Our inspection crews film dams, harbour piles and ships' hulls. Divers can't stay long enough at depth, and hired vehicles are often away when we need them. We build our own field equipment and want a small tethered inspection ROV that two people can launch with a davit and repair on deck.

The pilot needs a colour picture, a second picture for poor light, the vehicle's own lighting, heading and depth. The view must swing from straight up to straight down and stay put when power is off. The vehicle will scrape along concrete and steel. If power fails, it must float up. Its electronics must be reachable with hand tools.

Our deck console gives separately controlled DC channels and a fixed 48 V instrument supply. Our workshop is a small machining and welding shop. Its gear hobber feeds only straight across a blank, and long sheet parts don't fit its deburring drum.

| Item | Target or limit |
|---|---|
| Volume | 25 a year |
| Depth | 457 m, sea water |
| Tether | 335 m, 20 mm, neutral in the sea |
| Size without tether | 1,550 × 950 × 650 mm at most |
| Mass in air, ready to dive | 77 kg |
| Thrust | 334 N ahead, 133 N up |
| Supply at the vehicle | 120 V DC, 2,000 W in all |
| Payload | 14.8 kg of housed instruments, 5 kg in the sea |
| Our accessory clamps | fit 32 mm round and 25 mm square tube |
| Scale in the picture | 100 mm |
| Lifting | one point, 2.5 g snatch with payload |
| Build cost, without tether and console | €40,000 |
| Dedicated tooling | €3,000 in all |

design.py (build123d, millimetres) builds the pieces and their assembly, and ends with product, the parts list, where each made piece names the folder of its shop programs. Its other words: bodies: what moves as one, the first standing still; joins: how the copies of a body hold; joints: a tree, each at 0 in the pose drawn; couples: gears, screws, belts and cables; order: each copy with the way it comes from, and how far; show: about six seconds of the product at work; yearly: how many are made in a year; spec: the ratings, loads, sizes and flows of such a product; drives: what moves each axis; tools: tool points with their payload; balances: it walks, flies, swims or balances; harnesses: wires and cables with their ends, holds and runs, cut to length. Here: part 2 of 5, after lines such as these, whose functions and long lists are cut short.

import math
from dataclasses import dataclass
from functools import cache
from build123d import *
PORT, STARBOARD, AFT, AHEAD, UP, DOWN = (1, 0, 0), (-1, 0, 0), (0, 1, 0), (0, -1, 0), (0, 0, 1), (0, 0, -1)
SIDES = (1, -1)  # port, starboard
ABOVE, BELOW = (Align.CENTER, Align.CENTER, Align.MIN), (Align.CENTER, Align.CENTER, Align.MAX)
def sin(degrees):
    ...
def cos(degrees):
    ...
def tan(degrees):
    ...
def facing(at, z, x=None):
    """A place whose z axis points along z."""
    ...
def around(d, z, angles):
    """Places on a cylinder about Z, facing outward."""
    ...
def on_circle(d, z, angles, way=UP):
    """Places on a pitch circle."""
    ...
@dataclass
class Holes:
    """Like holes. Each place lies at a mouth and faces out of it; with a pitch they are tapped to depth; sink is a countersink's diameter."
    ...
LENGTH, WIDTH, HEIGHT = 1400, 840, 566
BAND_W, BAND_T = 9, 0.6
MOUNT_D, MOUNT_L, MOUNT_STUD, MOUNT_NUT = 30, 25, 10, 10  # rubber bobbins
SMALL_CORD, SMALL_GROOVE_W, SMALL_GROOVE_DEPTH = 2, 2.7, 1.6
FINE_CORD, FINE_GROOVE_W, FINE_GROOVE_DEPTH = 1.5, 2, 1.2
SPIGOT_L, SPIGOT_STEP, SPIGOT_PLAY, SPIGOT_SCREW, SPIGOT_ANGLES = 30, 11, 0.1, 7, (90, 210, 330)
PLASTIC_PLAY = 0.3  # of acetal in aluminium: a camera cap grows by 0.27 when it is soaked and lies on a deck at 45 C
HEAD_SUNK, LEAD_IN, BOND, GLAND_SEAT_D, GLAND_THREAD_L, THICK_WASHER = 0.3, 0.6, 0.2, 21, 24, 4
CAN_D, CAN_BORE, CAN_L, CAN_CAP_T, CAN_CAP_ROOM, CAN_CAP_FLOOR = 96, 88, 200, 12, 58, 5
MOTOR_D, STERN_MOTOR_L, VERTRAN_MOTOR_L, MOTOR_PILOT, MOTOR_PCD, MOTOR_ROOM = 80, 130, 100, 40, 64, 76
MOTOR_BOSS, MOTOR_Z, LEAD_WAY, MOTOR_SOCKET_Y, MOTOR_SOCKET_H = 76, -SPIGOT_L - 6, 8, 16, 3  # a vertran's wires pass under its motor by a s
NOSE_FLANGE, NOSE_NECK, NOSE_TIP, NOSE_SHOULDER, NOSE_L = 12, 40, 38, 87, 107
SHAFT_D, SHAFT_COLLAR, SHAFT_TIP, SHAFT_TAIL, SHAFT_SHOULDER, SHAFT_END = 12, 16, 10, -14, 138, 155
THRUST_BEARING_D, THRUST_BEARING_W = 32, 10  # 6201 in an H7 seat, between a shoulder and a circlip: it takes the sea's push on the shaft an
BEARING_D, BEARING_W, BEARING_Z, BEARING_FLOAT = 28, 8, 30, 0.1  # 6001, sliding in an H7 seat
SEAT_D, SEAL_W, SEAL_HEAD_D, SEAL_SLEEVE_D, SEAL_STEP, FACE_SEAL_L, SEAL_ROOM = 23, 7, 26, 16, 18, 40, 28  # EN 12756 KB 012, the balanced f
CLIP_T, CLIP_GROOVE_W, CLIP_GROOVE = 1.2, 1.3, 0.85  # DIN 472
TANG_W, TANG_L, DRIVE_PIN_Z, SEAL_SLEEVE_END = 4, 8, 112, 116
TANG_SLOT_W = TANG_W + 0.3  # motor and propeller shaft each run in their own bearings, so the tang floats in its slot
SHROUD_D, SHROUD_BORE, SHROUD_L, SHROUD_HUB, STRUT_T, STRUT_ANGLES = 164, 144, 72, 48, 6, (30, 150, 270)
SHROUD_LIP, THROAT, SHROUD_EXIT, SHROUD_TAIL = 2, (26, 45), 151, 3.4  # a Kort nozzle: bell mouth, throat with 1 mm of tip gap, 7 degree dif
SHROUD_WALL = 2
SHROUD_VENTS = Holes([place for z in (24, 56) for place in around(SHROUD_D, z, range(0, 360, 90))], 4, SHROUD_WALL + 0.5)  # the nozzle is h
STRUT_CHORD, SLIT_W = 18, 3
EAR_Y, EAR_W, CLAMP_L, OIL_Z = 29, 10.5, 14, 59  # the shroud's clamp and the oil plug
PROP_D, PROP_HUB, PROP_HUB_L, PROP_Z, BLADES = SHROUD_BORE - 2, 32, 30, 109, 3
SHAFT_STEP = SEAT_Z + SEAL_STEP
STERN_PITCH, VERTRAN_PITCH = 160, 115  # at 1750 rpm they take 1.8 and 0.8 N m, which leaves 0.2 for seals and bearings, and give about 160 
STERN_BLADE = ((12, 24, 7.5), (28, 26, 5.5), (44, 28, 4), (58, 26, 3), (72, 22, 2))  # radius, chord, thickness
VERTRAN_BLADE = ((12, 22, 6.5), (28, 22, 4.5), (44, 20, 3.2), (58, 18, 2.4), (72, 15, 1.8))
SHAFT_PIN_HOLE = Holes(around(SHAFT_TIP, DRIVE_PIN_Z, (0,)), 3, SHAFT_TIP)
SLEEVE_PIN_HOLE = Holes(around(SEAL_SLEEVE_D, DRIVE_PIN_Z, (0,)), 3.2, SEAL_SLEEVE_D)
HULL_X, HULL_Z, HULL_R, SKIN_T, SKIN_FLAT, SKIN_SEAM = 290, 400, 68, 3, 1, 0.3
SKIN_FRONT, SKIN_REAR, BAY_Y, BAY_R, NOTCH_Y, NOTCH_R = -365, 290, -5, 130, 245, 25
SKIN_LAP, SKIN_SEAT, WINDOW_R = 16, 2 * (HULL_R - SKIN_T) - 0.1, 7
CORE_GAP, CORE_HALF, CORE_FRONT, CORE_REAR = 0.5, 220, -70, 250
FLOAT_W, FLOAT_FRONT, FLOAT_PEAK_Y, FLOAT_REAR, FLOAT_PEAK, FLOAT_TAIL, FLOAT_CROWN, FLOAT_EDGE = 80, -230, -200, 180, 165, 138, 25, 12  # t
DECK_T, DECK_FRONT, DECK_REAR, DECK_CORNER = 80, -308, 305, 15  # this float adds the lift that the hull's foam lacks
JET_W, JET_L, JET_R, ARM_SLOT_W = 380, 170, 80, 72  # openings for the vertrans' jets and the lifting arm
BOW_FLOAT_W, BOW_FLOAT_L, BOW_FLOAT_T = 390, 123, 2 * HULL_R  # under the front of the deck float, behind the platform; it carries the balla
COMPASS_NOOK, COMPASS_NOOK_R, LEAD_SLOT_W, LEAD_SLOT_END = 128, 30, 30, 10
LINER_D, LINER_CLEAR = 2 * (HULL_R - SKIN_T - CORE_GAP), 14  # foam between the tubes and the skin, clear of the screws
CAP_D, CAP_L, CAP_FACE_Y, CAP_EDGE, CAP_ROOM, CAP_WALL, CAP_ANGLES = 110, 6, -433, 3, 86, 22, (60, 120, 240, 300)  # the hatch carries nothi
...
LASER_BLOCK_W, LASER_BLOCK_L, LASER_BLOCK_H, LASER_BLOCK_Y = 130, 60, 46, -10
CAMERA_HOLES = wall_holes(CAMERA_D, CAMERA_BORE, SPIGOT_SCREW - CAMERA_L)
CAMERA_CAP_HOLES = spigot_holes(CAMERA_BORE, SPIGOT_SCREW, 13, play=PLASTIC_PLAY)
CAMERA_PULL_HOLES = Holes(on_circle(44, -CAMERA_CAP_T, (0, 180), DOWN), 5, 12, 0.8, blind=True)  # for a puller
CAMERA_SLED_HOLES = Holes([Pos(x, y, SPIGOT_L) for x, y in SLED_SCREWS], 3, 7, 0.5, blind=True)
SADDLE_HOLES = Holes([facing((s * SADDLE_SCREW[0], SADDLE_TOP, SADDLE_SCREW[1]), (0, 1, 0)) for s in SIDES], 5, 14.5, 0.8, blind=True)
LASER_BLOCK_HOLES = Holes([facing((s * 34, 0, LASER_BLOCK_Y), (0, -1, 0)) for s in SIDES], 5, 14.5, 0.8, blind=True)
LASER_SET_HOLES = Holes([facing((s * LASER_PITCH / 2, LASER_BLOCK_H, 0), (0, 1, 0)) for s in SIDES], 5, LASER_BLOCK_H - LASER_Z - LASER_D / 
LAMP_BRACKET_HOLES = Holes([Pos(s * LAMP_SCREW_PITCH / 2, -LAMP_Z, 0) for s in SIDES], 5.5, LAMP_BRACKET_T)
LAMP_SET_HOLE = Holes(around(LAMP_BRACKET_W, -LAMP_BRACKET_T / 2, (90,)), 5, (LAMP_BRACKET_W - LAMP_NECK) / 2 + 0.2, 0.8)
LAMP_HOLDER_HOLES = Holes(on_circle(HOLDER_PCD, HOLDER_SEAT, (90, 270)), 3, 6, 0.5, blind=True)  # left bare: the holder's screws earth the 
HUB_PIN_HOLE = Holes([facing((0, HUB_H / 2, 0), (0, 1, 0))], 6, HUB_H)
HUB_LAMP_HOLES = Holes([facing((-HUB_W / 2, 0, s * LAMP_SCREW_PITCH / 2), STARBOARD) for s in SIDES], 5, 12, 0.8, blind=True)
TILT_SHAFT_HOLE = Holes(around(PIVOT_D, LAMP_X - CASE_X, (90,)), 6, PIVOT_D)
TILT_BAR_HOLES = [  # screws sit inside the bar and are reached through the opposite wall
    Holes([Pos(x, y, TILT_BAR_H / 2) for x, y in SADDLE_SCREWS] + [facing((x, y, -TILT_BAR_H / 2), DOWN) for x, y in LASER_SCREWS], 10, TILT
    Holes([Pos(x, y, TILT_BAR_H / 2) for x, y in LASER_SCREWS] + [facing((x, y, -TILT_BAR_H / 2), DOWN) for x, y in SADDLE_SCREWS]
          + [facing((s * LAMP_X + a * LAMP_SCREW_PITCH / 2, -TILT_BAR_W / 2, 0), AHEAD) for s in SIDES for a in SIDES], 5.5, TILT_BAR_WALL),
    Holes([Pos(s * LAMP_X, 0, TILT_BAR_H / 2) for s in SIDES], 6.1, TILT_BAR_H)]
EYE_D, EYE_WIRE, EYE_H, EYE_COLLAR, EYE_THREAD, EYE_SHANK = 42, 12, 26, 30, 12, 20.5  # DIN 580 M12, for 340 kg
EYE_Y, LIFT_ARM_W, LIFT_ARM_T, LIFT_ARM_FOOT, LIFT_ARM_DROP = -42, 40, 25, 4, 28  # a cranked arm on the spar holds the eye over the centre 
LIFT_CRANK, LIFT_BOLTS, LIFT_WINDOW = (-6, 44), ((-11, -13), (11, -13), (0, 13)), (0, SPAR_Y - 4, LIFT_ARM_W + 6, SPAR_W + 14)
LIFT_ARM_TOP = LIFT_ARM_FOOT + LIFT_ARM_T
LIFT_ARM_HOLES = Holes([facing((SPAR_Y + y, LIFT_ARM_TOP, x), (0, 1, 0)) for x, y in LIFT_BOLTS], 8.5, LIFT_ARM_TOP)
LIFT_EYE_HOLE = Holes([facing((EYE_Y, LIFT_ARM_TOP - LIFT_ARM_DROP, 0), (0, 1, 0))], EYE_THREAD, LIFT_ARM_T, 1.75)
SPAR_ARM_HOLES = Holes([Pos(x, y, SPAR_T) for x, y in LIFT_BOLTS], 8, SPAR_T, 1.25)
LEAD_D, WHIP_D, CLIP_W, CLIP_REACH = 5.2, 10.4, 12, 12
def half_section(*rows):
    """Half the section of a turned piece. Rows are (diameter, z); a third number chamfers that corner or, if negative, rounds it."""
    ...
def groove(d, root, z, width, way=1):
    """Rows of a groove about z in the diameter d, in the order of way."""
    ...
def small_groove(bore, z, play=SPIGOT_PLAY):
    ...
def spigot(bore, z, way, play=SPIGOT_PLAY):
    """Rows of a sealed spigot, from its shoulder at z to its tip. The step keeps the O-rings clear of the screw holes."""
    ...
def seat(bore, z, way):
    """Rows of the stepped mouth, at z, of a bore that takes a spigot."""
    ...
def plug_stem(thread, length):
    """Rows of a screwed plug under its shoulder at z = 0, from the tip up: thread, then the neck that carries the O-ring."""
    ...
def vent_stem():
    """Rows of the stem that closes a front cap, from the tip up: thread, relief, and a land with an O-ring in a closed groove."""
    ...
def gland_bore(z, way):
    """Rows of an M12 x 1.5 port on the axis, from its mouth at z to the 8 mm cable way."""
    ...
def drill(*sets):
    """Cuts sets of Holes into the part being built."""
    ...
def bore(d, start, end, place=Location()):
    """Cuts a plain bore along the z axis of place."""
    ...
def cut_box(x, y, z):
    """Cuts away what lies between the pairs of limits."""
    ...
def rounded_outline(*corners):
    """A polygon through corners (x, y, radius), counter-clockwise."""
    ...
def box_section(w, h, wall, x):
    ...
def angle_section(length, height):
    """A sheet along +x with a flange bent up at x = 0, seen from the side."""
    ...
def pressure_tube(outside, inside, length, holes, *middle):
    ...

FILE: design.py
def make_propeller_shaft():
    track, tip, seat_end = SHAFT_D - RUNNING, SHAFT_TIP - RUNNING, BEARING_Z + BEARING_W + 1
    with BuildPart() as shaft:
        revolve(half_section((0, SHAFT_TAIL), (SHAFT_D, SHAFT_TAIL, 0.5), (SHAFT_D, THRUST_BEARING_W), (SHAFT_COLLAR, THRUST_BEARING_W), (SHAFT_COLLAR, BEARING_Z), (SHAFT_D, BEARING_Z), (SHAFT_D, seat_end),
                             (track, seat_end + 1), (track, SHAFT_STEP, 0.4), (tip, SHAFT_STEP), (tip, SHAFT_SHOULDER, 0.6), (8, SHAFT_SHOULDER), (8, SHAFT_END, 0.8), (0, SHAFT_END)), Axis.Z)
        cut_box((-SHAFT_D, SHAFT_D), (-TANG_SLOT_W / 2, TANG_SLOT_W / 2), (SHAFT_TAIL, SHAFT_TAIL + TANG_L))
        drill(SHAFT_PIN_HOLE)
    return shaft.part


SLEEVE_SEAL_Z = SHAFT_STEP + 5


def make_seal_sleeve():
    """The step that a balanced seal needs. It goes on after the seal's seat, and the drive pin turns it."""
    with BuildPart() as sleeve:
        revolve(half_section((SHAFT_TIP, SHAFT_STEP, 0.2), (SEAL_SLEEVE_D, SHAFT_STEP, 1), (SEAL_SLEEVE_D, SEAL_SLEEVE_END, 0.3), (SHAFT_TIP, SEAL_SLEEVE_END),
                             *groove(SHAFT_TIP, SHAFT_TIP + 2 * FINE_GROOVE_DEPTH, SLEEVE_SEAL_Z, FINE_GROOVE_W, -1)), Axis.Z)
        drill(SLEEVE_PIN_HOLE)
    return sleeve.part


SHROUD_HUB_L, SHROUD_CLAMP = NOSE_L - NOSE_SHOULDER, facing((0, EAR_Y, -CLAMP_L / 2), PORT)


def nozzle_section():
    outside, throat = SHROUD_D / 2, SHROUD_BORE / 2
    with BuildSketch(Plane.XZ) as section:
        with Locations((outside - SHROUD_LIP, THROAT[0])):
            Ellipse(outside - SHROUD_LIP - throat, THROAT[0])
            Rectangle(outside, THROAT[0], align=Align.MAX, mode=Mode.INTERSECT)
        add(rounded_outline((outside - SHROUD_LIP, 0, 0), (outside, 0, SHROUD_LIP - 0.2), (outside, SHROUD_L, SHROUD_TAIL), (SHROUD_EXIT / 2, SHROUD_L, SHROUD_TAIL),
                            (throat, THROAT[1], 40), (throat, THROAT[0], 0), (outside - SHROUD_LIP, THROAT[0], 0)))
        skin, lining = outside - SHROUD_WALL, throat + SHROUD_WALL
        add(rounded_outline((skin, 3, 1), (skin, SHROUD_L - SHROUD_WALL, 1.3), (SHROUD_EXIT / 2 + SHROUD_WALL - 0.3, SHROUD_L - SHROUD_WALL, 1.3),
                            (lining, THROAT[1], 38), (lining, 15, 32), (skin - 2.2, 3, 1)), mode=Mode.SUBTRACT)
    return section.sketch


def make_shroud():
    clamp, tip = NOSE_NECK + 0.1, NOSE_TIP + 0.4
    with BuildPart() as shroud:
        revolve(nozzle_section(), Axis.Z)
        drill(SHROUD_VENTS)
        revolve(half_section((0, -CLAMP_L), (SHROUD_HUB, -CLAMP_L), (SHROUD_HUB, SHROUD_HUB_L), (0, SHROUD_HUB_L)), Axis.Z)
        for place in around(NOSE_TIP, SHROUD_HUB_L / 2, STRUT_ANGLES):
            with BuildSketch(Plane(place)):
                Ellipse(STRUT_CHORD / 2, STRUT_T / 2)
            extrude(amount=(SHROUD_D - NOSE_TIP) / 2 - 1)
        with BuildSketch(Plane((0, EAR_Y - 2, -CLAMP_L))):
            RectangleRounded(EAR_W, 16, 1)
        extrude(amount=CLAMP_L + SHROUD_HUB_L)
        revolve(half_section((0, -CLAMP_L), (clamp + 2 * LEAD_IN, -CLAMP_L), (clamp, LEAD_IN - CLAMP_L), (clamp, 0), (tip, 0), (tip, SHROUD_HUB_L), (0, SHROUD_HUB_L)), Axis.Z, mode=Mode.SUBTRACT)
        cut_box((-SLIT_W / 2, SLIT_W / 2), (0, EAR_Y + 7), (-CLAMP_L, SHROUD_HUB_L))
        bore(4.5, -EAR_W / 2, EAR_W / 2, SHROUD_CLAMP)
    return shroud.part


def blade_section(radius, chord, thickness, pitch):
    slope = math.degrees(math.atan2(pitch, 2 * math.pi * radius))
    with BuildSketch(Plane((radius, 0, PROP_HUB_L / 2), x_dir=(0, cos(slope), sin(slope)), z_dir=PORT)) as section:
        Ellipse(chord / 2, thickness / 2)
    return section.sketch


def propeller(rows, pitch):
    """Right-handed for a positive pitch. The blades' sections are symmetric, for equal thrust both ways."""
    with BuildPart() as prop:
        blade = loft([blade_section(*row, pitch) for row in rows], mode=Mode.PRIVATE)
        revolve(half_section((0, 0), (PROP_HUB, 0), (PROP_HUB, PROP_HUB_L, -3), (0, PROP_HUB_L)), Axis.Z)
        with PolarLocations(0, BLADES, 60):
            add(blade)
        Cylinder(PROP_D / 2, 3 * PROP_HUB_L, mode=Mode.INTERSECT)
        bore(SHAFT_TIP + 0.2, 0, PROP_HUB_L)
        bore(SEAL_SLEEVE_D + 0.4, 0, SEAL_SLEEVE_END - PROP_Z)
        cut_box((-12.5, 12.5), (-1.6, 1.6), (0, DRIVE_PIN_Z + 1.5 - PROP_Z))  # for the drive pin
    return prop.part


def make_right_stern_propeller():
    return propeller(STERN_BLADE, STERN_PITCH)


def make_left_stern_propeller():
    return propeller(STERN_BLADE, -STERN_PITCH)


def make_right_vertran_propeller():
    return propeller(VERTRAN_BLADE, VERTRAN_PITCH)


def make_left_vertran_propeller():
    return propeller(VERTRAN_BLADE, -VERTRAN_PITCH)


def corners_on(sketch, d):
    """The corners where straight edges of a sketch meet the circle of diameter d about its origin."""
    ends = [end for edge in sketch.edges().filter_by(GeomType.LINE) for end in edge.vertices()]
    return [end for end in ends if abs(math.hypot(end.X, end.Y) - d / 2) < 1e-4]


def make_vertran_collar():
    with BuildPart() as collar:
        with BuildSketch() as outline:
            Circle(COLLAR_D / 2)
            with Locations(VERTRAN_IN_COLLAR * Pos((LUG_FROM + LUG_TO) / 2, LUG_T / 2)):
                RectangleRounded(LUG_TO - LUG_FROM, LUG_T, 2)
            fillet(corners_on(outline, COLLAR_D), 7)
        extrude(amount=COLLAR_W / 2, both=True)
        bore(TUBE_D + BOND, -COLLAR_W, COLLAR_W)
        drill(COLLAR_HOLES)
    return collar.part


def bracket_outline():
    with BuildSketch() as outline:
        Circle(BRACKET_D / 2)
        RectangleRounded(BRACKET_L, BRACKET_TAIL, 5, align=(Align.MIN, Align.CENTER))
        RectangleRounded(BRACKET_EAR, BRACKET_EAR_W, 2, align=(Align.MAX, Align.CENTER))
        fillet(corners_on(outline, BRACKET_D), 7)
    return outline.sketch


def make_vertran_bracket():
    with BuildPart() as bracket:
        extrude(bracket_outline(), -BRACKET_T)
        bore(CAN_D, -BRACKET_T, 0)
        cut_box((-BRACKET_EAR, 0), (-BRACKET_SLIT / 2, BRACKET_SLIT / 2), (-BRACKET_T, 0))
        drill(BRACKET_HOLES, BRACKET_PINCH_HOLE, BRACKET_PINCH_THREAD, BRACKET_CLIP_HOLE)
    return bracket.part


def tail_radius(aft):
    return FAIRING_D / 2 - aft * sin(FAIRING_TAPER)


def make_vertran_fairing():
    with BuildPart() as fairing:
        for z, aft in FAIRING_ROWS:
            nose, tail = ([(side * r * cos(FAIRING_TAPER), y - r * sin(FAIRING_TAPER)) for side in SIDES] for y, r in ((0, FAIRING_D / 2), (-aft, tail_radius(aft))))
            with BuildSketch(Plane.XY.offset(z)):
                with BuildLine():
                    ThreePointArc(nose[0], (0, FAIRING_D / 2), nose[1])
                    Line(nose[1], tail[1])
                    ThreePointArc(tail[1], (0, -aft - tail_radius(aft)), tail[0])
                    Line(tail[0], nose[0])
                make_face()
        loft(ruled=True)
        bore(CAN_D + 2 * BOND, -CAN_L, 0)
    return fairing.part


# ==== Hull

def make_hull_tube():
    outside = [(TUBE_D, -TUBE_L, 0.3), (TUBE_D, -FLANGE_T, -0.8), (BULKHEAD_D, -FLANGE_T, 0.3), (BULKHEAD_D, 0, 0.3)]
    return pressure_tube(outside, TUBE_BORE, TUBE_L, [TUBE_HOLES, FLANGE_HOLES, FLANGE_DOWEL_HOLE],
                         (TUBE_BORE, -TUBE_BORED), (TUBE_ID, -TUBE_BORED - 1), (TUBE_ID, TUBE_BORED + 1 - TUBE_L), (TUBE_BORE, TUBE_BORED - TUBE_L))


def bulkhead_blank():
    half, end = BULKHEAD_L / 2, BULKHEAD_L / 2 + SPIGOT_L
    return half_section(*spigot(TUBE_BORE, -half, -1)[::-1], (BULKHEAD_D, -half, 1), (BULKHEAD_D, half, 1), *spigot(CAN_BORE, half, 1),
                        (MOTOR_ROOM, end), (MOTOR_ROOM, end - 8), (BULKHEAD_BORE, end - 8, 1), (BULKHEAD_BORE, half - 3), (BULKHEAD_ROOM, half - 6), (BULKHEAD_ROOM, -end, 0.5))


def make_bulkhead():
    half = BULKHEAD_L / 2
    with BuildPart() as bulkhead:
        revolve(bulkhead_blank(), Axis.Z)
        cut_box((-BULKHEAD_D, BULKHEAD_D), (-BULKHEAD_D, -BULKHEAD_FLAT), (-half, half))
        cut_box((-BULKHEAD_D, BULKHEAD_D), (BULKHEAD_FLAT, BULKHEAD_D), (BULKHEAD_RIM - half, half))
        for side in SIDES:
            cut_box((side * BULKHEAD_FLAT, side * BULKHEAD_D), (-BULKHEAD_D, BULKHEAD_D), (BULKHEAD_RIM - half, half))
        drill(BULKHEAD_SPIGOT_HOLES, BULKHEAD_FLANGE_HOLES, *BULKHEAD_DOWEL_HOLES, *BULKHEAD_SOCKET_HOLES, BULKHEAD_SPAR_HOLES, BULKHEAD_TRAY_HOLES, BULKHEAD_EARTH_HOLE)
    return bulkhead.part


def make_nose_ring():
    with BuildPart() as ring:
        revolve(half_section((SKIN_SEAT, 0, 1), (SKIN_SEAT, SKIN_LAP + SKIN_SEAM), (2 * HULL_R, SKIN_LAP + SKIN_SEAM), (2 * HULL_R, NOSE_RING_L, -NOSE_RING_EDGE),
                             (NOSE_RING_BORE, NOSE_RING_L, 0.3), (NOSE_RING_BORE, 0, 1)), Axis.Z)
        for side in SIDES:
            cut_box((side * RING_FLAT, side * 2 * HULL_R), (-HULL_R, HULL_R), (0, NOSE_RING_L))
        drill(RING_CAP_HOLES, RING_MOUNT_HOLE, RING_ARM_HOLES, RING_SKIN_HOLES)
    return ring.part


def make_front_cap():
    with BuildPart() as cap:
        revolve(half_section(*spigot(TUBE_BORE, 0, -1)[::-1], (CAP_D, 0, 0.3), (CAP_D, CAP_L, -CAP_EDGE),
                             (VENT_SEAT, CAP_L, 0.6), (VENT_SEAT, CAP_L - VENT_SEAT_L - 0.5), (VENT_THREAD, CAP_L - VENT_SEAT_L - 0.5),
                             (VENT_THREAD, CAP_L - CAP_WALL), (CAP_ROOM, CAP_L - CAP_WALL, -4), (CAP_ROOM, -SPIGOT_L, 1)), Axis.Z)
        drill(CAP_SPIGOT_HOLES, CAP_FACE_HOLES)
    return cap.part


VENT_HEAD_T, VENT_SLOT = 6, 3


def make_vent_plug():
    with BuildPart() as plug:
        revolve(half_section((0, -VENT_L), *vent_stem(), (VENT_HEAD, 0), (VENT_HEAD, VENT_HEAD_T, 1), (0, VENT_HEAD_T)), Axis.Z)
        cut_box((-VENT_HEAD, VENT_HEAD), (-VENT_SLOT / 2, VENT_SLOT / 2), (VENT_HEAD_T / 2, VENT_HEAD_T))
    return plug.part


POD_RECESS = (VENT_HEAD + 2, VENT_HEAD_T + 1)


def pod_blank():
    return half_section((0, 0), (CAP_D, 0, 1), (CAP_D, POD_L - POD_DISC), (POD_D, POD_L - POD_DISC, 1), (POD_D, POD_L, -6), (0, POD_L))


def make_sensor_pod():
    with BuildPart() as pod:
        revolve(pod_blank(), Axis.Z)
        revolve(half_section((POD_NECK, POD_FOOT), (POD_D, POD_FOOT), (POD_D, POD_L - POD_DISC), (POD_NECK, POD_L - POD_DISC)), Axis.Z, mode=Mode.SUBTRACT)
        bore(POD_RECESS[0], 0, POD_RECESS[1])
        bore(POD_SEAT_D, 0, POD_NECK, POD_SENSOR_HOLE.places[0])
        drill(POD_SENSOR_HOLE, POD_NIPPLE_HOLE, POD_PASSAGE, POD_RIM_HOLE, POD_FOOT_HOLES)
    return pod.part


def make_tail_ring():
    with BuildPart() as ring:
        revolve(half_section((SKIN_SEAT, -SKIN_LAP, 1), (SKIN_SEAT, 0.3), (2 * HULL_R, 0.3), (2 * HULL_R, TAIL_RING_L, -3), (TAIL_RING_BORE, TAIL_RING_L, 1), (TAIL_RING_BORE, -SKIN_LAP, 1)), Axis.Z)
        cut_box((RING_FLAT, 2 * HULL_R), (-HULL_R, HULL_R), (0, TAIL_RING_L))
        drill(TAIL_SKIN_HOLES, TAIL_MOUNT_HOLE, TAIL_SET_HOLES)
    return ring.part


def make_spar():
    with BuildPart() as spar:
        Box(SPAR_L, SPAR_W, SPAR_T, align=ABOVE)
        for side in SIDES:
            cut_box((side * SPAR_REBATE, side * SPAR_L), (-SPAR_W, SPAR_W), (0, BULKHEAD_FLAT - SPAR_Z))
        drill(SPAR_BOLT_HOLES, Holes(SPAR_BOLT_HOLES.places, *SPAR_COUNTERBORE), SPAR_DOWEL_HOLES, SPAR_ARM_HOLES, SPAR_COMPASS_HOLES)
    return spar.part


def make_lifting_arm():
    """x runs aft from mid-length, and y up from the spar."""
    nose, toe, heel = EYE_Y - EYE_COLLAR / 2 - 4, SPAR_Y - SPAR_W / 2, SPAR_Y + SPAR_W / 2
    under, over = ([(nose, y - LIFT_ARM_DROP, 3), (LIFT_CRANK[0] + aft, y - LIFT_ARM_DROP, 10), (LIFT_CRANK[1] + aft, y, 10)] for y, aft in ((LIFT_ARM_FOOT, 0), (LIFT_ARM_TOP, 3)))
    with BuildPart() as arm:
        extrude(rounded_outline(*under, (toe - 8, LIFT_ARM_FOOT, 10), (toe, 0, 0), (heel, 0, 0), (heel, LIFT_ARM_TOP, 3), *over[::-1]), LIFT_ARM_W / 2, both=True)
        drill(LIFT_ARM_HOLES, LIFT_EYE_HOLE)
    return arm.part

@cache
def hull_form(inset, front=SKIN_FRONT, rear=SKIN_REAR):
    """The upper half of the hull's body, inset all round: two round arms, and a wing between the thruster bay and the stern notch."""
    inner, far = HULL_X - HULL_R + inset, LENGTH / 2
    with BuildPart() as form:
        with BuildSketch():
            Rectangle(2 * (HULL_X + HULL_R - inset), LENGTH)
            with Locations((0, BAY_Y + inset - far)):
                RectangleRounded(2 * inner, LENGTH, BAY_R + inset, mode=Mode.SUBTRACT)
            with Locations((0, NOTCH_Y - inset + far)):
                RectangleRounded(2 * inner, LENGTH, NOTCH_R + inset, mode=Mode.SUBTRACT)
        extrude(amount=HULL_R - inset)
        fillet([edge for edge in form.edges().group_by(Axis.Z)[-1] if abs(edge.center().Y) < far - 1], HULL_R - SKIN_FLAT - inset)
        with Locations((0, (front + rear) / 2, 0)):
            Box(WIDTH, rear - front, HEIGHT, mode=Mode.INTERSECT)
    return form.part


def skin_windows(*sizes):
    with BuildSketch() as windows:
        for x, y, w, h in sizes:
            with Locations((x, y)):
                RectangleRounded(w, h, WINDOW_R)
    return windows.sketch


def make_upper_skin():
    with BuildPart() as skin:
        add(hull_form(0))
        add(hull_form(SKIN_T, SKIN_FRONT - 1, SKIN_REAR + 1), mode=Mode.SUBTRACT)
        Box(WIDTH, LENGTH, SKIN_SEAM, mode=Mode.SUBTRACT)
        extrude(skin_windows(LIFT_WINDOW), 2 * HULL_R, mode=Mode.SUBTRACT)
        drill(SKIN_HOLES, DECK_HOLES, SKIN_VENTS)
    return skin.part


def make_lower_skin():
    with BuildPart() as skin:
        add(hull_form(0))
        add(hull_form(SKIN_T, SKIN_FRONT - 1, SKIN_REAR + 1), mode=Mode.SUBTRACT)
        Box(WIDTH, LENGTH, SKIN_SEAM, mode=Mode.SUBTRACT)
        extrude(skin_windows(*SKIN_WINDOWS), 2 * HULL_R, mode=Mode.SUBTRACT)
        drill(SKIN_HOLES)
    return skin.part


def make_foam_core():
    with BuildPart() as core:
        add(hull_form(SKIN_T + CORE_GAP, CORE_FRONT, CORE_REAR))
        Box(2 * CORE_HALF, LENGTH, HEIGHT, mode=Mode.INTERSECT)
        mirror(about=Plane.XY)
        cut_box((-CORE_HALF, CORE_HALF), (SPAR_Y - SPAR_W / 2, SPAR_Y + SPAR_W / 2), (SPAR_Z, HULL_R))
    return core.part


def float_profile():
    """A float from the side, with heights over the hull's axis."""
    with BuildSketch(Plane.YZ) as profile:
        Polygon((FLOAT_FRONT, 0), (FLOAT_REAR, 0), (FLOAT_REAR, FLOAT_TAIL), (FLOAT_PEAK_Y, FLOAT_PEAK), align=None)
        fillet(profile.vertices().sort_by(Axis.Y)[-2:], FLOAT_CROWN)
    return profile.sketch


@cache
def make_port_float():
    with BuildPart() as block:
        extrude(float_profile(), FLOAT_W / 2, both=True)
        fillet([edge for edge in block.edges() if abs(edge.center().X) > 1 and edge.center().Z > 1], FLOAT_EDGE)
        with Locations((-HULL_X, 0, 0)):
            add(hull_form(0), mode=Mode.SUBTRACT)
    return block.part


def make_starboard_float():
    with BuildPart() as block:
        mirror(make_port_float(), about=Plane.YZ)
    return block.part


def deck_outline():
    """The deck float from above: it lies between the side floats, with a nook for the compass and a slot for its lead."""
    half, (x, y) = HULL_X - FLOAT_W / 2 - BOND, COMPASS_AT
    front, rear, inboard = y - COMPASS_NOOK / 2, y + COMPASS_NOOK / 2, x - COMPASS_NOOK / 2
    slot = [(x + side * LEAD_SLOT_W / 2, at, radius) for side in SIDES for at, radius in ((front, DECK_CORNER), (LEAD_SLOT_END, 12))[::side]]
    nook = [(half, front, DECK_CORNER), *slot, (inboard, front, COMPASS_NOOK_R), (inboard, rear, 2 * COMPASS_NOOK_R), (half, rear, DECK_CORNER)]
    return rounded_outline((half, DECK_FRONT, 2 * DECK_CORNER), *nook, *[(side * half, at, 2 * DECK_CORNER) for side, at in ((1, DECK_REAR), (-1, DECK_REAR), (-1, DECK_FRONT))])


def deck_opening():
    front, rear = (VERTRAN_AT[1] + way * JET_L / 2 for way in (-1, 1))
    port = [(JET_W / 2, front, JET_R), (JET_W / 2, rear, JET_R), (ARM_SLOT_W / 2, rear, DECK_CORNER), (ARM_SLOT_W / 2, SPAR_Y + SPAR_W / 2 + 5, DECK_CORNER)]
    return rounded_outline(*port, *[(-x, y, radius) for x, y, radius in port[::-1]])


def make_deck_float():
    with BuildPart() as block:
        extrude(deck_outline(), DECK_T)
        extrude(deck_opening(), DECK_T, mode=Mode.SUBTRACT)
        fillet(block.edges().group_by(Axis.Z)[-1], FLOAT_EDGE)
    return block.part


def make_bow_float():
    with BuildPart() as block:
        with BuildSketch():
            RectangleRounded(BOW_FLOAT_W, BOW_FLOAT_L, 2 * DECK_CORNER)
        extrude(amount=BOW_FLOAT_T)
        fillet(block.edges().group_by(Axis.Z)[-1], FLOAT_EDGE)
    return block.part


def liner(tube_d, front, rear):
    inside, length = tube_d + 2 * BOND, rear - front
    with BuildPart() as ring:
        revolve(half_section((inside, 0, 1), (LINER_D, 0, 1), (LINER_D, length, 1), (inside, length, 1)), Axis.Z)
    return ring.part


def make_front_liner():
    return liner(TUBE_D, *FRONT_LINER)


def make_middle_liner():
    return liner(TUBE_D, *MIDDLE_LINER)


def make_rear_liner():
    return liner(CAN_D, *REAR_LINER)


def make_compass_housing():
    with BuildPart() as housing:
        revolve(half_section((COMPASS_D, 0), (COMPASS_D, COMPASS_RIM, -1.5), (COMPASS_CONE[0], COMPASS_RIM), (COMPASS_CONE[1], COMPASS_H, -3), (0, COMPASS_H),
                             (0, COMPASS_ROOM), (COMPASS_BORE - 8, COMPASS_ROOM), (COMPASS_BORE - 8, COMPASS_BASE_T), (COMPASS_BORE, COMPASS_BASE_T), (COMPASS_BORE, 0, 0.6)), Axis.Z)
        bore(GLAND_SEAT_D, 0, 10, COMPASS_GLAND_HOLE.places[0])
        drill(COMPASS_HOLES, COMPASS_GLAND_HOLE)
    return housing.part


def make_compass_base():
    d = COMPASS_BORE - SPIGOT_PLAY
    with BuildPart() as base:
        revolve(half_section((0, 0), (d, 0), *small_groove(COMPASS_BORE, COMPASS_BASE_T / 2), (d, COMPASS_BASE_T, 0.5), (0, COMPASS_BASE_T)), Axis.Z)
    return base.part


TRAY_STANDOFFS = [(at + x, y) for at in BOARDS_AT for x, y in BOARD_HOLES]


def tray_outline():
    with BuildSketch() as outline:
        with Locations((TRAY_L / 2, 0)):
            RectangleRounded(TRAY_L - 16, TRAY_W, 5)
    return outline.sketch


def make_board_tray():
    """Upside down: the boards stand under z = 0, and x runs forward from the bulkhead."""
    with BuildPart() as tray:
        extrude(angle_section(TRAY_L / 2, TRAY_TAB_H), TRAY_TAB / 2, both=True)
        drill(Holes([facing((0, x, -y - TRAY_DROP), STARBOARD) for x, y in TRAY_RODS], 4.5, SHEET_T))
        mirror(about=Plane.YZ.offset(TRAY_L / 2))
        extrude(tray_outline(), SHEET_T)
        drill(Holes([Pos(x, y, SHEET_T) for x, y in TRAY_STANDOFFS], STANDOFF_D, SHEET_T), Holes([Pos(x, y, SHEET_T) for x, y in POSTS_AT], POST_PEG, SHEET_T))
    return tray.part


def bare_board():
    with BuildPart() as board:
        Box(BOARD_L, BOARD_W, BOARD_T, align=ABOVE)
        drill(Holes([Pos(x, y, BOARD_T) for x, y in BOARD_HOLES], 3.2, BOARD_T))
    return board.part


def make_power_board():
    return bare_board()


def make_control_board():
    return bare_board()


# ==== Tilt drive

WORM_IN_CASE = facing((0, -CENTRES, 0), PORT, (0, 1, 0))


def make_gear_case():
    lug_low, cone = HULL_Z - TILT_Z - ARM_H / 2, (TILT_CAN_D - TILT_CAN_LAND) / 2 / tan(STEP_ANGLE)
    with BuildPart() as case:
        with BuildSketch() as outline:
            Circle(CASE_R)
            Polygon((CASE_FRONT, 0), (CASE_FRONT, CASE_FOOT), (CASE_REAR, CASE_FOOT), (CASE_REAR, lug_low), (ARM_L, lug_low), (ARM_L, lug_low + ARM_H), (0, lug_low + ARM_H), align=None)
            fillet(corners_on(outline, 2 * CASE_R) + [outline.vertices().sort_by_distance((CASE_REAR, lug_low, 0))[0]], 9)
            fillet(outline.vertices().group_by(Axis.X)[-1], 12)
            fillet(outline.vertices().sort_by_distance((CASE_FRONT, CASE_FOOT, 0))[0], 26)  # clears the lamp when it looks straight down
        extrude(amount=CASE_W / 2, both=True)
        bore(POCKET_D, POCKET_FLOOR, CASE_W / 2)
        chamfer([edge for edge in case.edges().group_by(Axis.Z)[-1].filter_by(GeomType.CIRCLE) if abs(edge.radius - POCKET_D / 2) < 1e-6], LEAD_IN)
        bore(PIVOT_D + 2 * BUSH_WALL, -CASE_W / 2, 0)
        bore(TILT_SEAL_D, -CASE_W / 2, TILT_SEAL_W - CASE_W / 2)
        can_seat = revolve(half_section((0, CAN_FACE - 0.5), (TILT_CAN_LAND, CAN_FACE - 0.5), (TILT_CAN_LAND, TILT_CAN_STEP - cone), (TILT_CAN_D, TILT_CAN_STEP),
                                        (TILT_CAN_D, CASE_REAR - LEAD_IN / tan(STEP_ANGLE)), (TILT_CAN_D + 2 * LEAD_IN, CASE_REAR), (0, CASE_REAR)), Axis.Z, mode=Mode.PRIVATE)
        with Locations(WORM_IN_CASE):
            add(can_seat, mode=Mode.SUBTRACT)
        bore(WORM_BEARING_D, -WORM_SPAN - BEARING_W, CAN_FACE, WORM_IN_CASE)
        bore(WORM_RELIEF, -WORM_SPAN - BEARING_W - 2, 0, WORM_IN_CASE)
        cut_box((ARM_STEP, ARM_L), (-ARM_H, ARM_H), (ARM_SEAT, CASE_W / 2))
        drill(ARM_HOLES, CASE_COVER_HOLES, CASE_SET_HOLE, CASE_OIL_HOLE, CASE_FILL_HOLE)
    return case.part


def make_gear_cover():
    d, face, bush = POCKET_D - SPIGOT_PLAY, CASE_W / 2, OUTER_JOURNAL + 2 * BUSH_WALL
    with BuildPart() as cover:
        revolve(half_section((d, COVER_FROM, 0.6), *small_groove(POCKET_D, (COVER_FROM + face) / 2), (d, face), (2 * CASE_R, face), (2 * CASE_R, face + COVER_T, 1),
                             (POT_PILOT, face + COVER_T, LEAD_IN), (POT_PILOT, face + 0.5), (bush, face + 0.5), (bush, COVER_FROM, 0.4)), Axis.Z)
        drill(COVER_HOLES, COVER_POT_HOLES)
    return cover.part


def make_idle_arm():
    lug_low = HULL_Z - TILT_Z - ARM_H / 2
    with BuildPart() as arm:
        with BuildSketch(Plane.XY.offset(-ARM_SEAT)) as outline:
            Polygon((-ARM_H / 2, -ARM_H / 2), (ARM_H / 2, -ARM_H / 2), (CASE_REAR, lug_low), (ARM_L, lug_low), (ARM_L, lug_low + ARM_H), (CASE_REAR, lug_low + ARM_H), (ARM_H / 2, ARM_H / 2), (-ARM_H / 2, ARM_H / 2), align=None)
            fillet(outline.vertices(), 12)
        extrude(amount=ARM_W)
        bore(PIVOT_D + 2 * BUSH_WALL, -CASE_W / 2, CASE_W / 2)
        drill(IDLE_HOLES)
    return arm.part


def worm_blank(journal=WORM_JOURNAL):
    tip, end, front = WORM_PCD + 2 * MODULE, WORM_SPAN + BEARING_W, journal - WORM_SLIP
    return half_section((0, -end), (front, -end, 0.5), (front, -WORM_SPAN), (WORM_COLLAR, -WORM_SPAN), (WORM_COLLAR, -WORM_HALF, -1), (tip, -WORM_HALF), (tip, WORM_HALF),
                        (WORM_COLLAR, WORM_HALF, -1), (WORM_COLLAR, WORM_SPAN), (journal, WORM_SPAN), (journal, WORM_END, 0.5), (0, WORM_END))


def worm_gap(height):
    """The width of the worm's groove so far over its pitch line."""
    return WORM_LEAD / 2 + BACKLASH + 2 * height * tan(20)


def make_worm():
    with BuildPart() as worm:
        revolve(worm_blank(), Axis.Z)
        with BuildSketch(Plane.XZ):
            Polygon(*[(WORM_PCD / 2 + h * MODULE, side * worm_gap(h * MODULE) / 2) for h, side in ((-1.25, -1), (1.2, -1), (1.2, 1), (-1.25, 1))], align=None)
        turn = sweep(path=Edge.make_helix(WORM_LEAD, WORM_LEAD, WORM_PCD / 2), is_frenet=True, mode=Mode.PRIVATE)
        for k in range(-4, 4):
            with Locations((0, 0, k * WORM_LEAD)):
                add(turn, mode=Mode.SUBTRACT)
        cut_box((-WORM_JOURNAL, WORM_JOURNAL), (-SMALL_SLOT_W / 2, SMALL_SLOT_W / 2), (WORM_END - SMALL_TANG_L, WORM_END))
    return worm.part


def wheel_flank(side, reach, z):
    """The point of a wheel's flank, at z across its face, that the worm touches so far from its own axis toward the wheel's. The gap lies on +x."""
    radius = math.hypot(reach, z)
    thread = side * (WORM_LEAD / 4 + BACKLASH / 2 - (radius - WORM_PCD / 2) * tan(20)) + WORM_LEAD * math.atan2(z, reach) / math.tau
    slope = -side * tan(20) * reach / radius - WORM_LEAD * z / math.tau / radius ** 2
    contact = (CENTRES - WHEEL_PCD / 2 - reach) / slope
    return Vector(CENTRES - reach, contact).rotate(Axis.Z, math.degrees(2 * (thread - contact) / WHEEL_PCD))


def wheel_gap(z):
    root, top = (math.sqrt((WORM_PCD / 2 + height * MODULE) ** 2 - z ** 2) for height in (WHEEL_ROOT, -1.1))
    top = max(top, CENTRES - WHEEL_D / 2)
    left, right = ([wheel_flank(side, reach, z) for reach in (root, (root + top) / 2, top)] for side in SIDES)
    feet = [(3 * near[0] + far[0]).normalized() * (CENTRES - root) for near, far in ((right, left), (left, right))]
    with BuildSketch(Plane.XY.offset(z)) as gap:
        with BuildLine():
            ThreePointArc(*left)
            Line(left[-1], right[-1])
            ThreePointArc(*right[::-1])
            Polyline(right[0], *feet, left[0])
        make_face()
    return gap.sketch


WHEEL_HUB_END, KEYWAY_TOP = COVER_FROM - BUSH_WALL - 0.1, WHEEL_BORE / 2 + 2.3
THROAT_R = CENTRES - WHEEL_THROAT / 2


def wheel_blank():
    return half_section((WHEEL_BORE, -WHEEL_W / 2, 0.4), (WHEEL_D, -WHEEL_W / 2), (WHEEL_D, WHEEL_W / 2), (WHEEL_HUB, WHEEL_W / 2), (WHEEL_HUB, WHEEL_HUB_END), (WHEEL_BORE, WHEEL_HUB_END, 0.4))


def make_worm_wheel():
    with BuildPart() as wheel:
        revolve(wheel_blank(), Axis.Z)
        Torus(CENTRES, THROAT_R, mode=Mode.SUBTRACT)
        gap = loft([wheel_gap(k * (WHEEL_W + 0.4) / 4) for k in range(-2, 3)], mode=Mode.PRIVATE)
        with PolarLocations(0, TEETH, 180 / TEETH):
            add(gap, mode=Mode.SUBTRACT)
        cut_box((0, KEYWAY_TOP), (-KEY_W / 2, KEY_W / 2), (-WHEEL_W, WHEEL_HUB_END))
    return wheel.part


TILT_SHAFT_FROM, TILT_SHAFT_END = LAMP_X - CASE_X - 16, COVER_FROM + BUSH_L - 1


def make_tilt_shaft():
    pivot, wheel, journal = PIVOT_D - RUNNING, WHEEL_BORE + PRESS, OUTER_JOURNAL - RUNNING
    with BuildPart() as shaft:
        revolve(half_section((0, TILT_SHAFT_FROM), (pivot, TILT_SHAFT_FROM, 1), (pivot, -WHEEL_W / 2), (wheel, -WHEEL_W / 2), (wheel, WHEEL_HUB_END - 0.4, 0.5), (journal, WHEEL_HUB_END - 0.4),
                             (journal, TILT_SHAFT_END, 0.5), (0, TILT_SHAFT_END)), Axis.Z)
        with BuildSketch(Plane((0, KEY_SUNK - WHEEL_BORE / 2, KEY_Z), x_dir=UP, z_dir=(0, -1, 0))):
            SlotOverall(KEY_L, KEY_W)
        extrude(amount=KEY_W, mode=Mode.SUBTRACT)
        cut_box((-PIVOT_D, PIVOT_D), (-SMALL_SLOT_W / 2, SMALL_SLOT_W / 2), (TILT_SHAFT_END - SMALL_TANG_L, TILT_SHAFT_END))
        drill(TILT_SHAFT_HOLE)
    return shaft.part


def make_idle_pin():
    end = BUSH_L + 2 - CASE_W / 2
    with BuildPart() as pin:
        revolve(half_section((0, TILT_SHAFT_FROM), (PIVOT_D - RUNNING, TILT_SHAFT_FROM, 1), (PIVOT_D - RUNNING, end, 1), (0, end)), Axis.Z)
        drill(TILT_SHAFT_HOLE)
    return pin.part


TILT_CAN_SEAL, TILT_PLUG_CORE, TILT_THREAD_END, TILT_CORE_END = 43, TILT_PLUG_THREAD - 1.5, TILT_CAN_END - TILT_PLUG_L - 2, TILT_CAN_END - TILT_PLUG_L - 5


def make_tilt_can():
    d, land, rim, mouth = TILT_CAN_D - SPIGOT_PLAY, TILT_CAN_LAND - SPIGOT_PLAY, WORM_SPAN + BEARING_W, TILT_PLUG_THREAD + PORT_SEAT
    with BuildPart() as can:  # its rim holds the worm's rear bearing
        revolve(half_section((WORM_BEARING_D - SPIGOT_PLAY, rim, 0.3), (WORM_BEARING_D - SPIGOT_PLAY, CAN_FACE), (land, CAN_FACE, 0.6), *small_groove(TILT_CAN_LAND, TILT_CAN_SEAL),
                             (land, TILT_CAN_STEP - 1), (d, TILT_CAN_STEP + 0.5), (d, TILT_CAN_END, 0.3), (mouth, TILT_CAN_END, 0.4), (mouth, TILT_CAN_END - PORT_SEAT_L),
                             (TILT_PLUG_THREAD, TILT_CAN_END - PORT_SEAT_L), (TILT_PLUG_THREAD, TILT_THREAD_END), (TILT_PLUG_CORE, TILT_THREAD_END), (TILT_PLUG_CORE, TILT_CORE_END), (TILT_CAN_BORE, TILT_CORE_END),
                             (TILT_CAN_BORE, TILT_CAN_FLOOR), (GEARMOTOR_PILOT, TILT_CAN_FLOOR), (GEARMOTOR_PILOT, CAN_FACE), (TILT_CAN_RIM, CAN_FACE), (TILT_CAN_RIM, rim)), Axis.Z)
        cut_box((-TILT_CAN_D, TILT_CAN_D), (-OIL_SLOT / 2, OIL_SLOT / 2), (rim, CAN_FACE))
        drill(TILT_CAN_HOLES, TILT_OIL_HOLES, TILT_CAN_DIMPLE, TILT_BLEED_HOLE)
    return can.part


def make_tilt_can_plug():
    with BuildPart() as plug:
        revolve(half_section((12, -TILT_PLUG_L), *plug_stem(TILT_PLUG_THREAD, TILT_PLUG_L), (TILT_CAN_D, 0), (TILT_CAN_D, TILT_PLUG_T, 1), (12, TILT_PLUG_T)), Axis.Z)
    return plug.part


# ==== Tilt platform

def make_tilt_bar():
    with BuildPart() as bar:
        extrude(box_section(TILT_BAR_W, TILT_BAR_H, TILT_BAR_WALL, 0), TILT_BAR_HALF, both=True)
        drill(*TILT_BAR_HOLES)
    return bar.part


def make_bar_hub():
    with BuildPart() as hub:
        with BuildSketch():
            RectangleRounded(HUB_W, HUB_H, 3)
        extrude(amount=HUB_L / 2, both=True)
        bore(PIVOT_D, -HUB_L, HUB_L)
        drill(HUB_PIN_HOLE, HUB_LAMP_HOLES)
    return hub.part


def saddle_outline(grow=0):
    """A camera with its saddle, seen from ahead: what a band goes round."""
    with BuildSketch() as outline:
        Rectangle(CAMERA_D + 2 * grow, SADDLE_TOP + grow, align=(Align.CENTER, Align.MIN))
        fillet(outline.vertices().group_by(Axis.Y)[-1], SADDLE_EDGE + grow)
        Circle(CAMERA_D / 2 + grow)
    return outline.sketch


def make_saddle():
    with BuildPart() as saddle:
        extrude(saddle_outline(), SADDLE_L / 2, both=True)
        cut_box((-CAMERA_D, CAMERA_D), (-CAMERA_D, SADDLE_HORN), (-SADDLE_L, SADDLE_L))
        bore(CAMERA_D, -SADDLE_L, SADDLE_L)
        cut_box((-CAMERA_D, CAMERA_D), (SADDLE_TOP - 1, SADDLE_TOP), (SADDLE_BAND - BAND_W / 2 - 0.5, SADDLE_BAND + BAND_W / 2 + 0.5))
        drill(SADDLE_HOLES)
    return saddle.part


def make_camera_case():
    ledge = -PORT_SUNK - PORT_LEDGE
    with BuildPart() as case:  # M76 x 1.5 at the front for the hood; the rear end keeps its whole face, on which the acetal cap bears with 14 MPa
        revolve(half_section((CAMERA_D, -CAMERA_L), (CAMERA_D, 0, 1), (PORT_D, 0, LEAD_IN), *groove(PORT_D, PORT_D - PORT_PLAY + 2 * SMALL_GROOVE_DEPTH, -PORT_SUNK / 2, SMALL_GROOVE_W, -1),
                             (PORT_D, -PORT_SUNK), (PORT_OPENING, -PORT_SUNK, -0.5), (PORT_OPENING, ledge), (CAMERA_BORE, ledge, -2), *seat(CAMERA_BORE, -CAMERA_L, 1)[::-1]), Axis.Z)
        drill(CAMERA_HOLES)
    return case.part


def make_camera_cap():
    with BuildPart() as cap:
        revolve(half_section((CAMERA_D, -CAMERA_CAP_T, -2), (CAMERA_D, 0), *spigot(CAMERA_BORE, 0, 1, PLASTIC_PLAY), (8, SPIGOT_L), *gland_bore(-CAMERA_CAP_T, 1)[::-1]), Axis.Z)
        drill(CAMERA_CAP_HOLES, CAMERA_SLED_HOLES, CAMERA_PULL_HOLES)
    return cap.part


def make_camera_port():
    d = PORT_D - PORT_PLAY
    with BuildPart() as port:
        revolve(half_section((0, -PORT_SUNK), (d - 1.2, -PORT_SUNK), (d, 1.5 - PORT_SUNK), (d, PORT_FACE, 0.6), (0, PORT_FACE)), Axis.Z)
    return port.part


def camera_hood(d):
    with BuildPart() as hood:
        revolve(half_section((d, -HOOD_THREAD_L, 2), (d, HOOD_L, -1.5), (d - 12, HOOD_L), (HOOD_OPENING, PORT_FACE + 3), (HOOD_OPENING, PORT_FACE), (CAMERA_D - 1.5, PORT_FACE), (CAMERA_D - 1.5, 1), (CAMERA_D, 1), (CAMERA_D, -HOOD_THREAD_L)), Axis.Z)
    return hood.part


def make_video_hood():
    return camera_hood(VIDEO_HOOD_D)


def make_night_hood():
    return camera_hood(NIGHT_HOOD_D)


SLED_DROP = MODULE_W / 2 + SHEET_T


def make_camera_sled():
    with BuildPart() as sled:
        extrude(angle_section(SLED_L, SLED_TAB_H), SLED_W / 2, both=True)
        drill(Holes([Pos(x, 0, SHEET_T) for x in MODULE_SCREWS] + [facing((0, x, y + SLED_DROP), STARBOARD) for x, y in SLED_SCREWS], 3.4, SHEET_T))
    return sled.part


GLASS_LAND, GLASS_SEAL_D, REFLECTOR_HOLE, LAMP_OPENING = GLASS_Z - 0.1, 51, 20, 52  # the sea presses the O-ring on to the inner wall of its groove, and the glass on the lands at both sides with 17 MPa
GLASS_SEAL_Z = GLASS_Z - SMALL_GROOVE_DEPTH


def lamp_blank():
    front, threaded = GLASS_Z + GLASS_T - 0.5, LAMP_FLOOR + HOOD_THREAD_L
    return half_section((LAMP_NECK, LAMP_TAIL, 1), (LAMP_NECK, 0), (LAMP_NECK + 6, 0), (LAMP_NECK + 6, LAMP_CONE[0], -8), (LAMP_THREAD, LAMP_CONE[1]), (LAMP_THREAD, threaded - 1), (LAMP_THREAD - 2, threaded), (LAMP_THREAD - 2, front),
                        (GLASS_D + 2, front), (GLASS_D + 2, GLASS_LAND), (LAMP_BORE, GLASS_LAND), (LAMP_BORE, LAMP_FLOOR),
                        (HOLDER_WELL, LAMP_FLOOR, LEAD_IN), (HOLDER_WELL, HOLDER_SEAT), (HOLDER_POCKET, HOLDER_SEAT), (HOLDER_POCKET, HOLDER_FLOOR), (12, HOLDER_FLOOR), (12, LAMP_TAIL))


def make_lamp_body():
    with BuildPart() as body:  # M68 x 1.5 for the hood, M12 x 1.5 for the gland
        revolve(lamp_blank(), Axis.Z)
        with BuildSketch(Plane.XY.offset(GLASS_SEAL_Z)):
            Circle(GLASS_SEAL_D / 2 + SMALL_GROOVE_W)
            Circle(GLASS_SEAL_D / 2, mode=Mode.SUBTRACT)
        extrude(amount=SMALL_GROOVE_DEPTH, mode=Mode.SUBTRACT)
        drill(LAMP_HOLDER_HOLES, CUTOUT_HOLE)
    return body.part


REFLECTOR_Z = LAMP_FLOOR + WAVE_H


def make_reflector():
    d = LAMP_BORE - 3 * SPIGOT_PLAY  # it runs hotter than the body
    with BuildPart() as reflector:
        revolve(half_section((d, REFLECTOR_Z, 0.5), (d, GLASS_Z), (d - 2, GLASS_Z), (d - 9, REFLECTOR_Z + 19, -40), (REFLECTOR_HOLE, REFLECTOR_Z + 2), (REFLECTOR_HOLE, REFLECTOR_Z)), Axis.Z)
    return reflector.part


def make_lamp_hood():
    lip, threaded = GLASS_Z + GLASS_T, LAMP_FLOOR + HOOD_THREAD_L + 1
    with BuildPart() as hood:
        revolve(half_section((LAMP_HOOD_D, LAMP_FLOOR, 2), (LAMP_HOOD_D, LAMP_L, -2), (LAMP_HOOD_D - 10, LAMP_L), (LAMP_OPENING, lip + 3), (LAMP_OPENING, lip),
                             (LAMP_THREAD - 1.5, lip), (LAMP_THREAD - 1.5, threaded), (LAMP_THREAD, threaded), (LAMP_THREAD, LAMP_FLOOR)), Axis.Z)
    return hood.part


def make_lamp_bracket():
    with BuildPart() as bracket:
        with BuildSketch() as outline:
            Rectangle(LAMP_BRACKET_W, LAMP_Z + 16, align=(Align.CENTER, Align.MAX))
            fillet(outline.vertices().group_by(Axis.Y)[0], 6)
            Circle(LAMP_BRACKET_W / 2)
        extrude(amount=-LAMP_BRACKET_T)
        bore(LAMP_NECK + 0.1, -LAMP_BRACKET_T, 0)
        drill(LAMP_BRACKET_HOLES, LAMP_SET_HOLE)
    return bracket.part

def make_laser_block():
    with BuildPart() as block:
        with BuildSketch() as outline:
            Rectangle(LASER_BLOCK_W, LASER_BLOCK_H, align=(Align.CENTER, Align.MIN))
            fillet(outline.vertices().group_by(Axis.Y)[-1], 8)
        extrude(amount=LASER_BLOCK_L / 2, both=True)
        for side in SIDES:
            bore(LASER_D + 0.1, -LASER_BLOCK_L, LASER_BLOCK_L, Pos(side * LASER_PITCH / 2, LASER_Z))
        drill(LASER_BLOCK_HOLES, LASER_SET_HOLES)
    return block.part


# ==== Bought parts

def turned(*rows):
    with BuildPart() as part:
        revolve(half_section(*rows), Axis.Z)
    return part.part


def make_ring(inside, outside, width):
    return turned((inside, 0), (outside, 0), (outside, width), (inside, width))


def make_seal_ring(inside, outside, width):
    return turned((inside, 0), (outside, 0, 0.4), (outside, width, 0.4), (inside, width))


def make_seal_head():
    """Carbon face, spring and bellows as one ring; the bellows' cuff, at the far end, grips the sleeve."""
    length, d = FACE_SEAL_L - SEAL_W, SEAL_SLEEVE_D
    return turned((SHAFT_D + 1, 0), (SEAL_HEAD_D, 0, 3), (SEAL_HEAD_D, length - 7), (d + 8, length - 7), (d + 8, length), (d - 0.7, length), (d - 0.7, length - 6), (d + 1, length - 6), (d + 1, 8), (SHAFT_D + 1, 8))


def make_o_ring(inside, cord):
    with BuildPart() as ring:
        Torus((inside + cord) / 2, cord / 2)
    return ring.part


def hexagon(flats, z):
    with BuildSketch(Plane.XY.offset(z)) as outline:
        RegularPolygon(flats / 2, 6, major_radius=False)
    return outline.sketch


def socket_screw(key, *rows):
    with BuildPart() as screw:
        revolve(half_section(*rows), Axis.Z)
        extrude(hexagon(key, rows[-1][1]), -0.6 * key, mode=Mode.SUBTRACT)
    return screw.part


def make_cap_screw(d, length):
    head, key = {3: (5.5, 2.5), 4: (7, 3), 5: (8.5, 4), 6: (10, 5), 8: (13, 6)}[d]
    return socket_screw(key, (0, -length), (d, -length), (d, 0), (head, 0), (head, d), (0, d))


def make_button_screw(d, length):
    head, key = {4: (7.6, 2.5), 6: (10.5, 4), 8: (14, 5)}[d]
    return socket_screw(key, (0, -length), (d, -length), (d, 0), (head, 0), (head, 0.1 * d), (0.85 * d, 0.55 * d), (0, 0.55 * d))


def make_sunk_screw(d, length):
    return socket_screw(2.5, (0, -length), (d, -length), (d, -0.62 * d), (2.24 * d, 0), (0, 0))


def make_set_screw(d, length):
    return socket_screw(d / 2, (0, -length), (d, -length, 0.12 * d), (d, 0), (0, 0))


def make_locknut(d):
    flats, height, overall = {4: (7, 3.2, 5), 8: (13, 6.8, 9.2)}[d]
    with BuildPart() as nut:
        extrude(hexagon(flats, 0), height)
        Cylinder(0.46 * flats, overall, align=ABOVE)
        bore(d, 0, overall)
    return nut.part


def make_dowel(d, length):
    return turned((0, 0), (d, 0, 0.1 * d), (d, length, 0.1 * d), (0, length))


def make_threaded_rod(d, length):
    return turned((0, -length), (d, -length), (d, 0), (0, 0))


def make_key():
    with BuildPart() as key:
        with BuildSketch():
            SlotOverall(KEY_L, KEY_W)
        extrude(amount=KEY_W)
    return key.part


def make_circlip(bore_d):
    with BuildPart() as clip:
        add(make_ring(bore_d - 4, bore_d + 2 * CLIP_GROOVE, CLIP_T))
        cut_box((0, bore_d), (-3, 3), (0, CLIP_T))
    return clip.part


def make_bush(d):
    """Flanged plain bearing: the flange stands on z = 0."""
    return turned((d, -BUSH_L), (d + 2 * BUSH_WALL, -BUSH_L), (d + 2 * BUSH_WALL, 0), (d + 8, 0), (d + 8, BUSH_WALL), (d, BUSH_WALL))


def make_motor(length):
    """Magnet housing with end bells; its face lies on z = 0."""
    with BuildPart() as motor:
        revolve(half_section((0, -length), (MOTOR_D, -length, 2), (MOTOR_D, 0, 1), (MOTOR_PILOT - RUNNING, 0), (MOTOR_PILOT - RUNNING, 2.5), (10.1, 2.5), (10.1, -10), (51, -10), (51, 12 - length), (10.1, 12 - length), (10.1, 4 - length), (0, 4 - length)), Axis.Z)
        drill(Holes(on_circle(MOTOR_PCD, 0, (0, 180)), 5.5, length), Holes(on_circle(MOTOR_PCD, -VERTRAN_MOTOR_L, (0, 180)), 10, length))
        with Locations((0, MOTOR_SOCKET_Y, -length)):
            Box(12, 8.5, MOTOR_SOCKET_H, align=BELOW)  # JST VH header: both brushes and the frame's earth
    return motor.part


def tanged(width, start, *rows):
    """A rotor whose shaft ends in a flat tang from z = start on."""
    with BuildPart() as rotor:
        revolve(half_section(*rows), Axis.Z)
        for side in SIDES:
            cut_box((-10, 10), (side * (width - RUNNING) / 2, side * 10), (start, rows[-1][1]))
    return rotor.part


def make_armature(length):
    tang = SHAFT_TAIL - MOTOR_Z - 0.5
    return tanged(TANG_W, tang, (0, 4.1 - length), (10, 4.1 - length), (10, 12.1 - length), (26, 12.1 - length), (26, 32 - length), (50, 32 - length), (50, -14), (16, -14), (16, -10.1), (10, -10.1), (10, tang + TANG_L), (0, tang + TANG_L))


def make_gearmotor():
    with BuildPart() as motor:
        revolve(half_section((0, -GEARMOTOR_L), (GEARMOTOR_D, -GEARMOTOR_L, 1), (GEARMOTOR_D, 0, 0.5), (GEARMOTOR_PILOT - RUNNING, 0), (GEARMOTOR_PILOT - RUNNING, 2), (6.1, 2), (6.1, -8), (0, -8)), Axis.Z)
        drill(GEARMOTOR_HOLES)
    return motor.part


def make_gearmotor_shaft():
    tang = TILT_CAN_FLOOR - WORM_END - 0.4
    return tanged(SMALL_TANG_W, tang, (0, -7.9), (6, -7.9), (6, tang + SMALL_TANG_L), (0, tang + SMALL_TANG_L))


def make_potentiometer():
    pilot = POT_PILOT - SPIGOT_PLAY
    with BuildPart() as pot:
        revolve(half_section((0, -POT_L), (POT_D, -POT_L, 1), (POT_D, -POT_FLANGE_T), (POT_FLANGE, -POT_FLANGE_T), (POT_FLANGE, 0), (pilot, 0),
                             *groove(pilot, POT_PILOT - 2 * FINE_GROOVE_DEPTH, POT_PILOT_L / 2, FINE_GROOVE_W), (pilot, POT_PILOT_L, 0.5), (6.1, POT_PILOT_L), (6.1, -6), (0, -6)), Axis.Z)
        with BuildSketch():
            for angle in POT_ANGLES:
                with BuildLine(mode=Mode.PRIVATE) as slot:
                    CenterArc((0, 0), POT_PCD / 2, -angle - POT_TRIM, 2 * POT_TRIM)
                SlotArc(slot.edge(), 3.2)
        extrude(amount=-POT_FLANGE_T, mode=Mode.SUBTRACT)
    return pot.part


def make_potentiometer_shaft():
    tang = CASE_W / 2 + COVER_T - TILT_SHAFT_END - 0.4
    return tanged(SMALL_TANG_W, tang, (0, -5.9), (6, -5.9), (6, tang + SMALL_TANG_L), (0, tang + SMALL_TANG_L))


def make_rubber_mount():
    return turned((0, -MOUNT_STUD), (8, -MOUNT_STUD), (8, 0), (MOUNT_D, 0), (MOUNT_D, MOUNT_L), (8, MOUNT_L), (8, MOUNT_L - MOUNT_NUT), (0, MOUNT_L - MOUNT_NUT))


GLAND_L = 22


def make_penetrator():
    with BuildPart() as gland:
        revolve(half_section((0, -GLAND_THREAD_L), (12, -GLAND_THREAD_L), (12, 0), (14, 0), (14, GLAND_L, -3), (0, GLAND_L)), Axis.Z)
        extrude(hexagon(17, 0), 6)
        bore(LEAD_D + 0.2, -GLAND_THREAD_L, GLAND_L)  # its rubber cone closes on the cable
    return gland.part


POST_RING = facing((0, 0, POST_H), PORT)


def make_cable_post(d):
    with BuildPart() as post:
        revolve(half_section((0, -SHEET_T - 2), (POST_PEG - 1, -SHEET_T - 2), (POST_PEG + 0.8, -SHEET_T), (POST_PEG - 0.1, -SHEET_T), (POST_PEG - 0.1, 0), (12, 0), (12, 1.5), (POST_D, 1.5), (POST_W - 1, POST_H - 3), (0, POST_H - 3)), Axis.Z)
        with Locations(POST_RING):
            Cylinder(d / 2 + 1.4, POST_W)
        bore(d, -POST_D, POST_D, POST_RING)
        cut_box((-1.2, 1.2), (-POST_PEG, POST_PEG), (-SHEET_T - 2, 0))
    return post.part
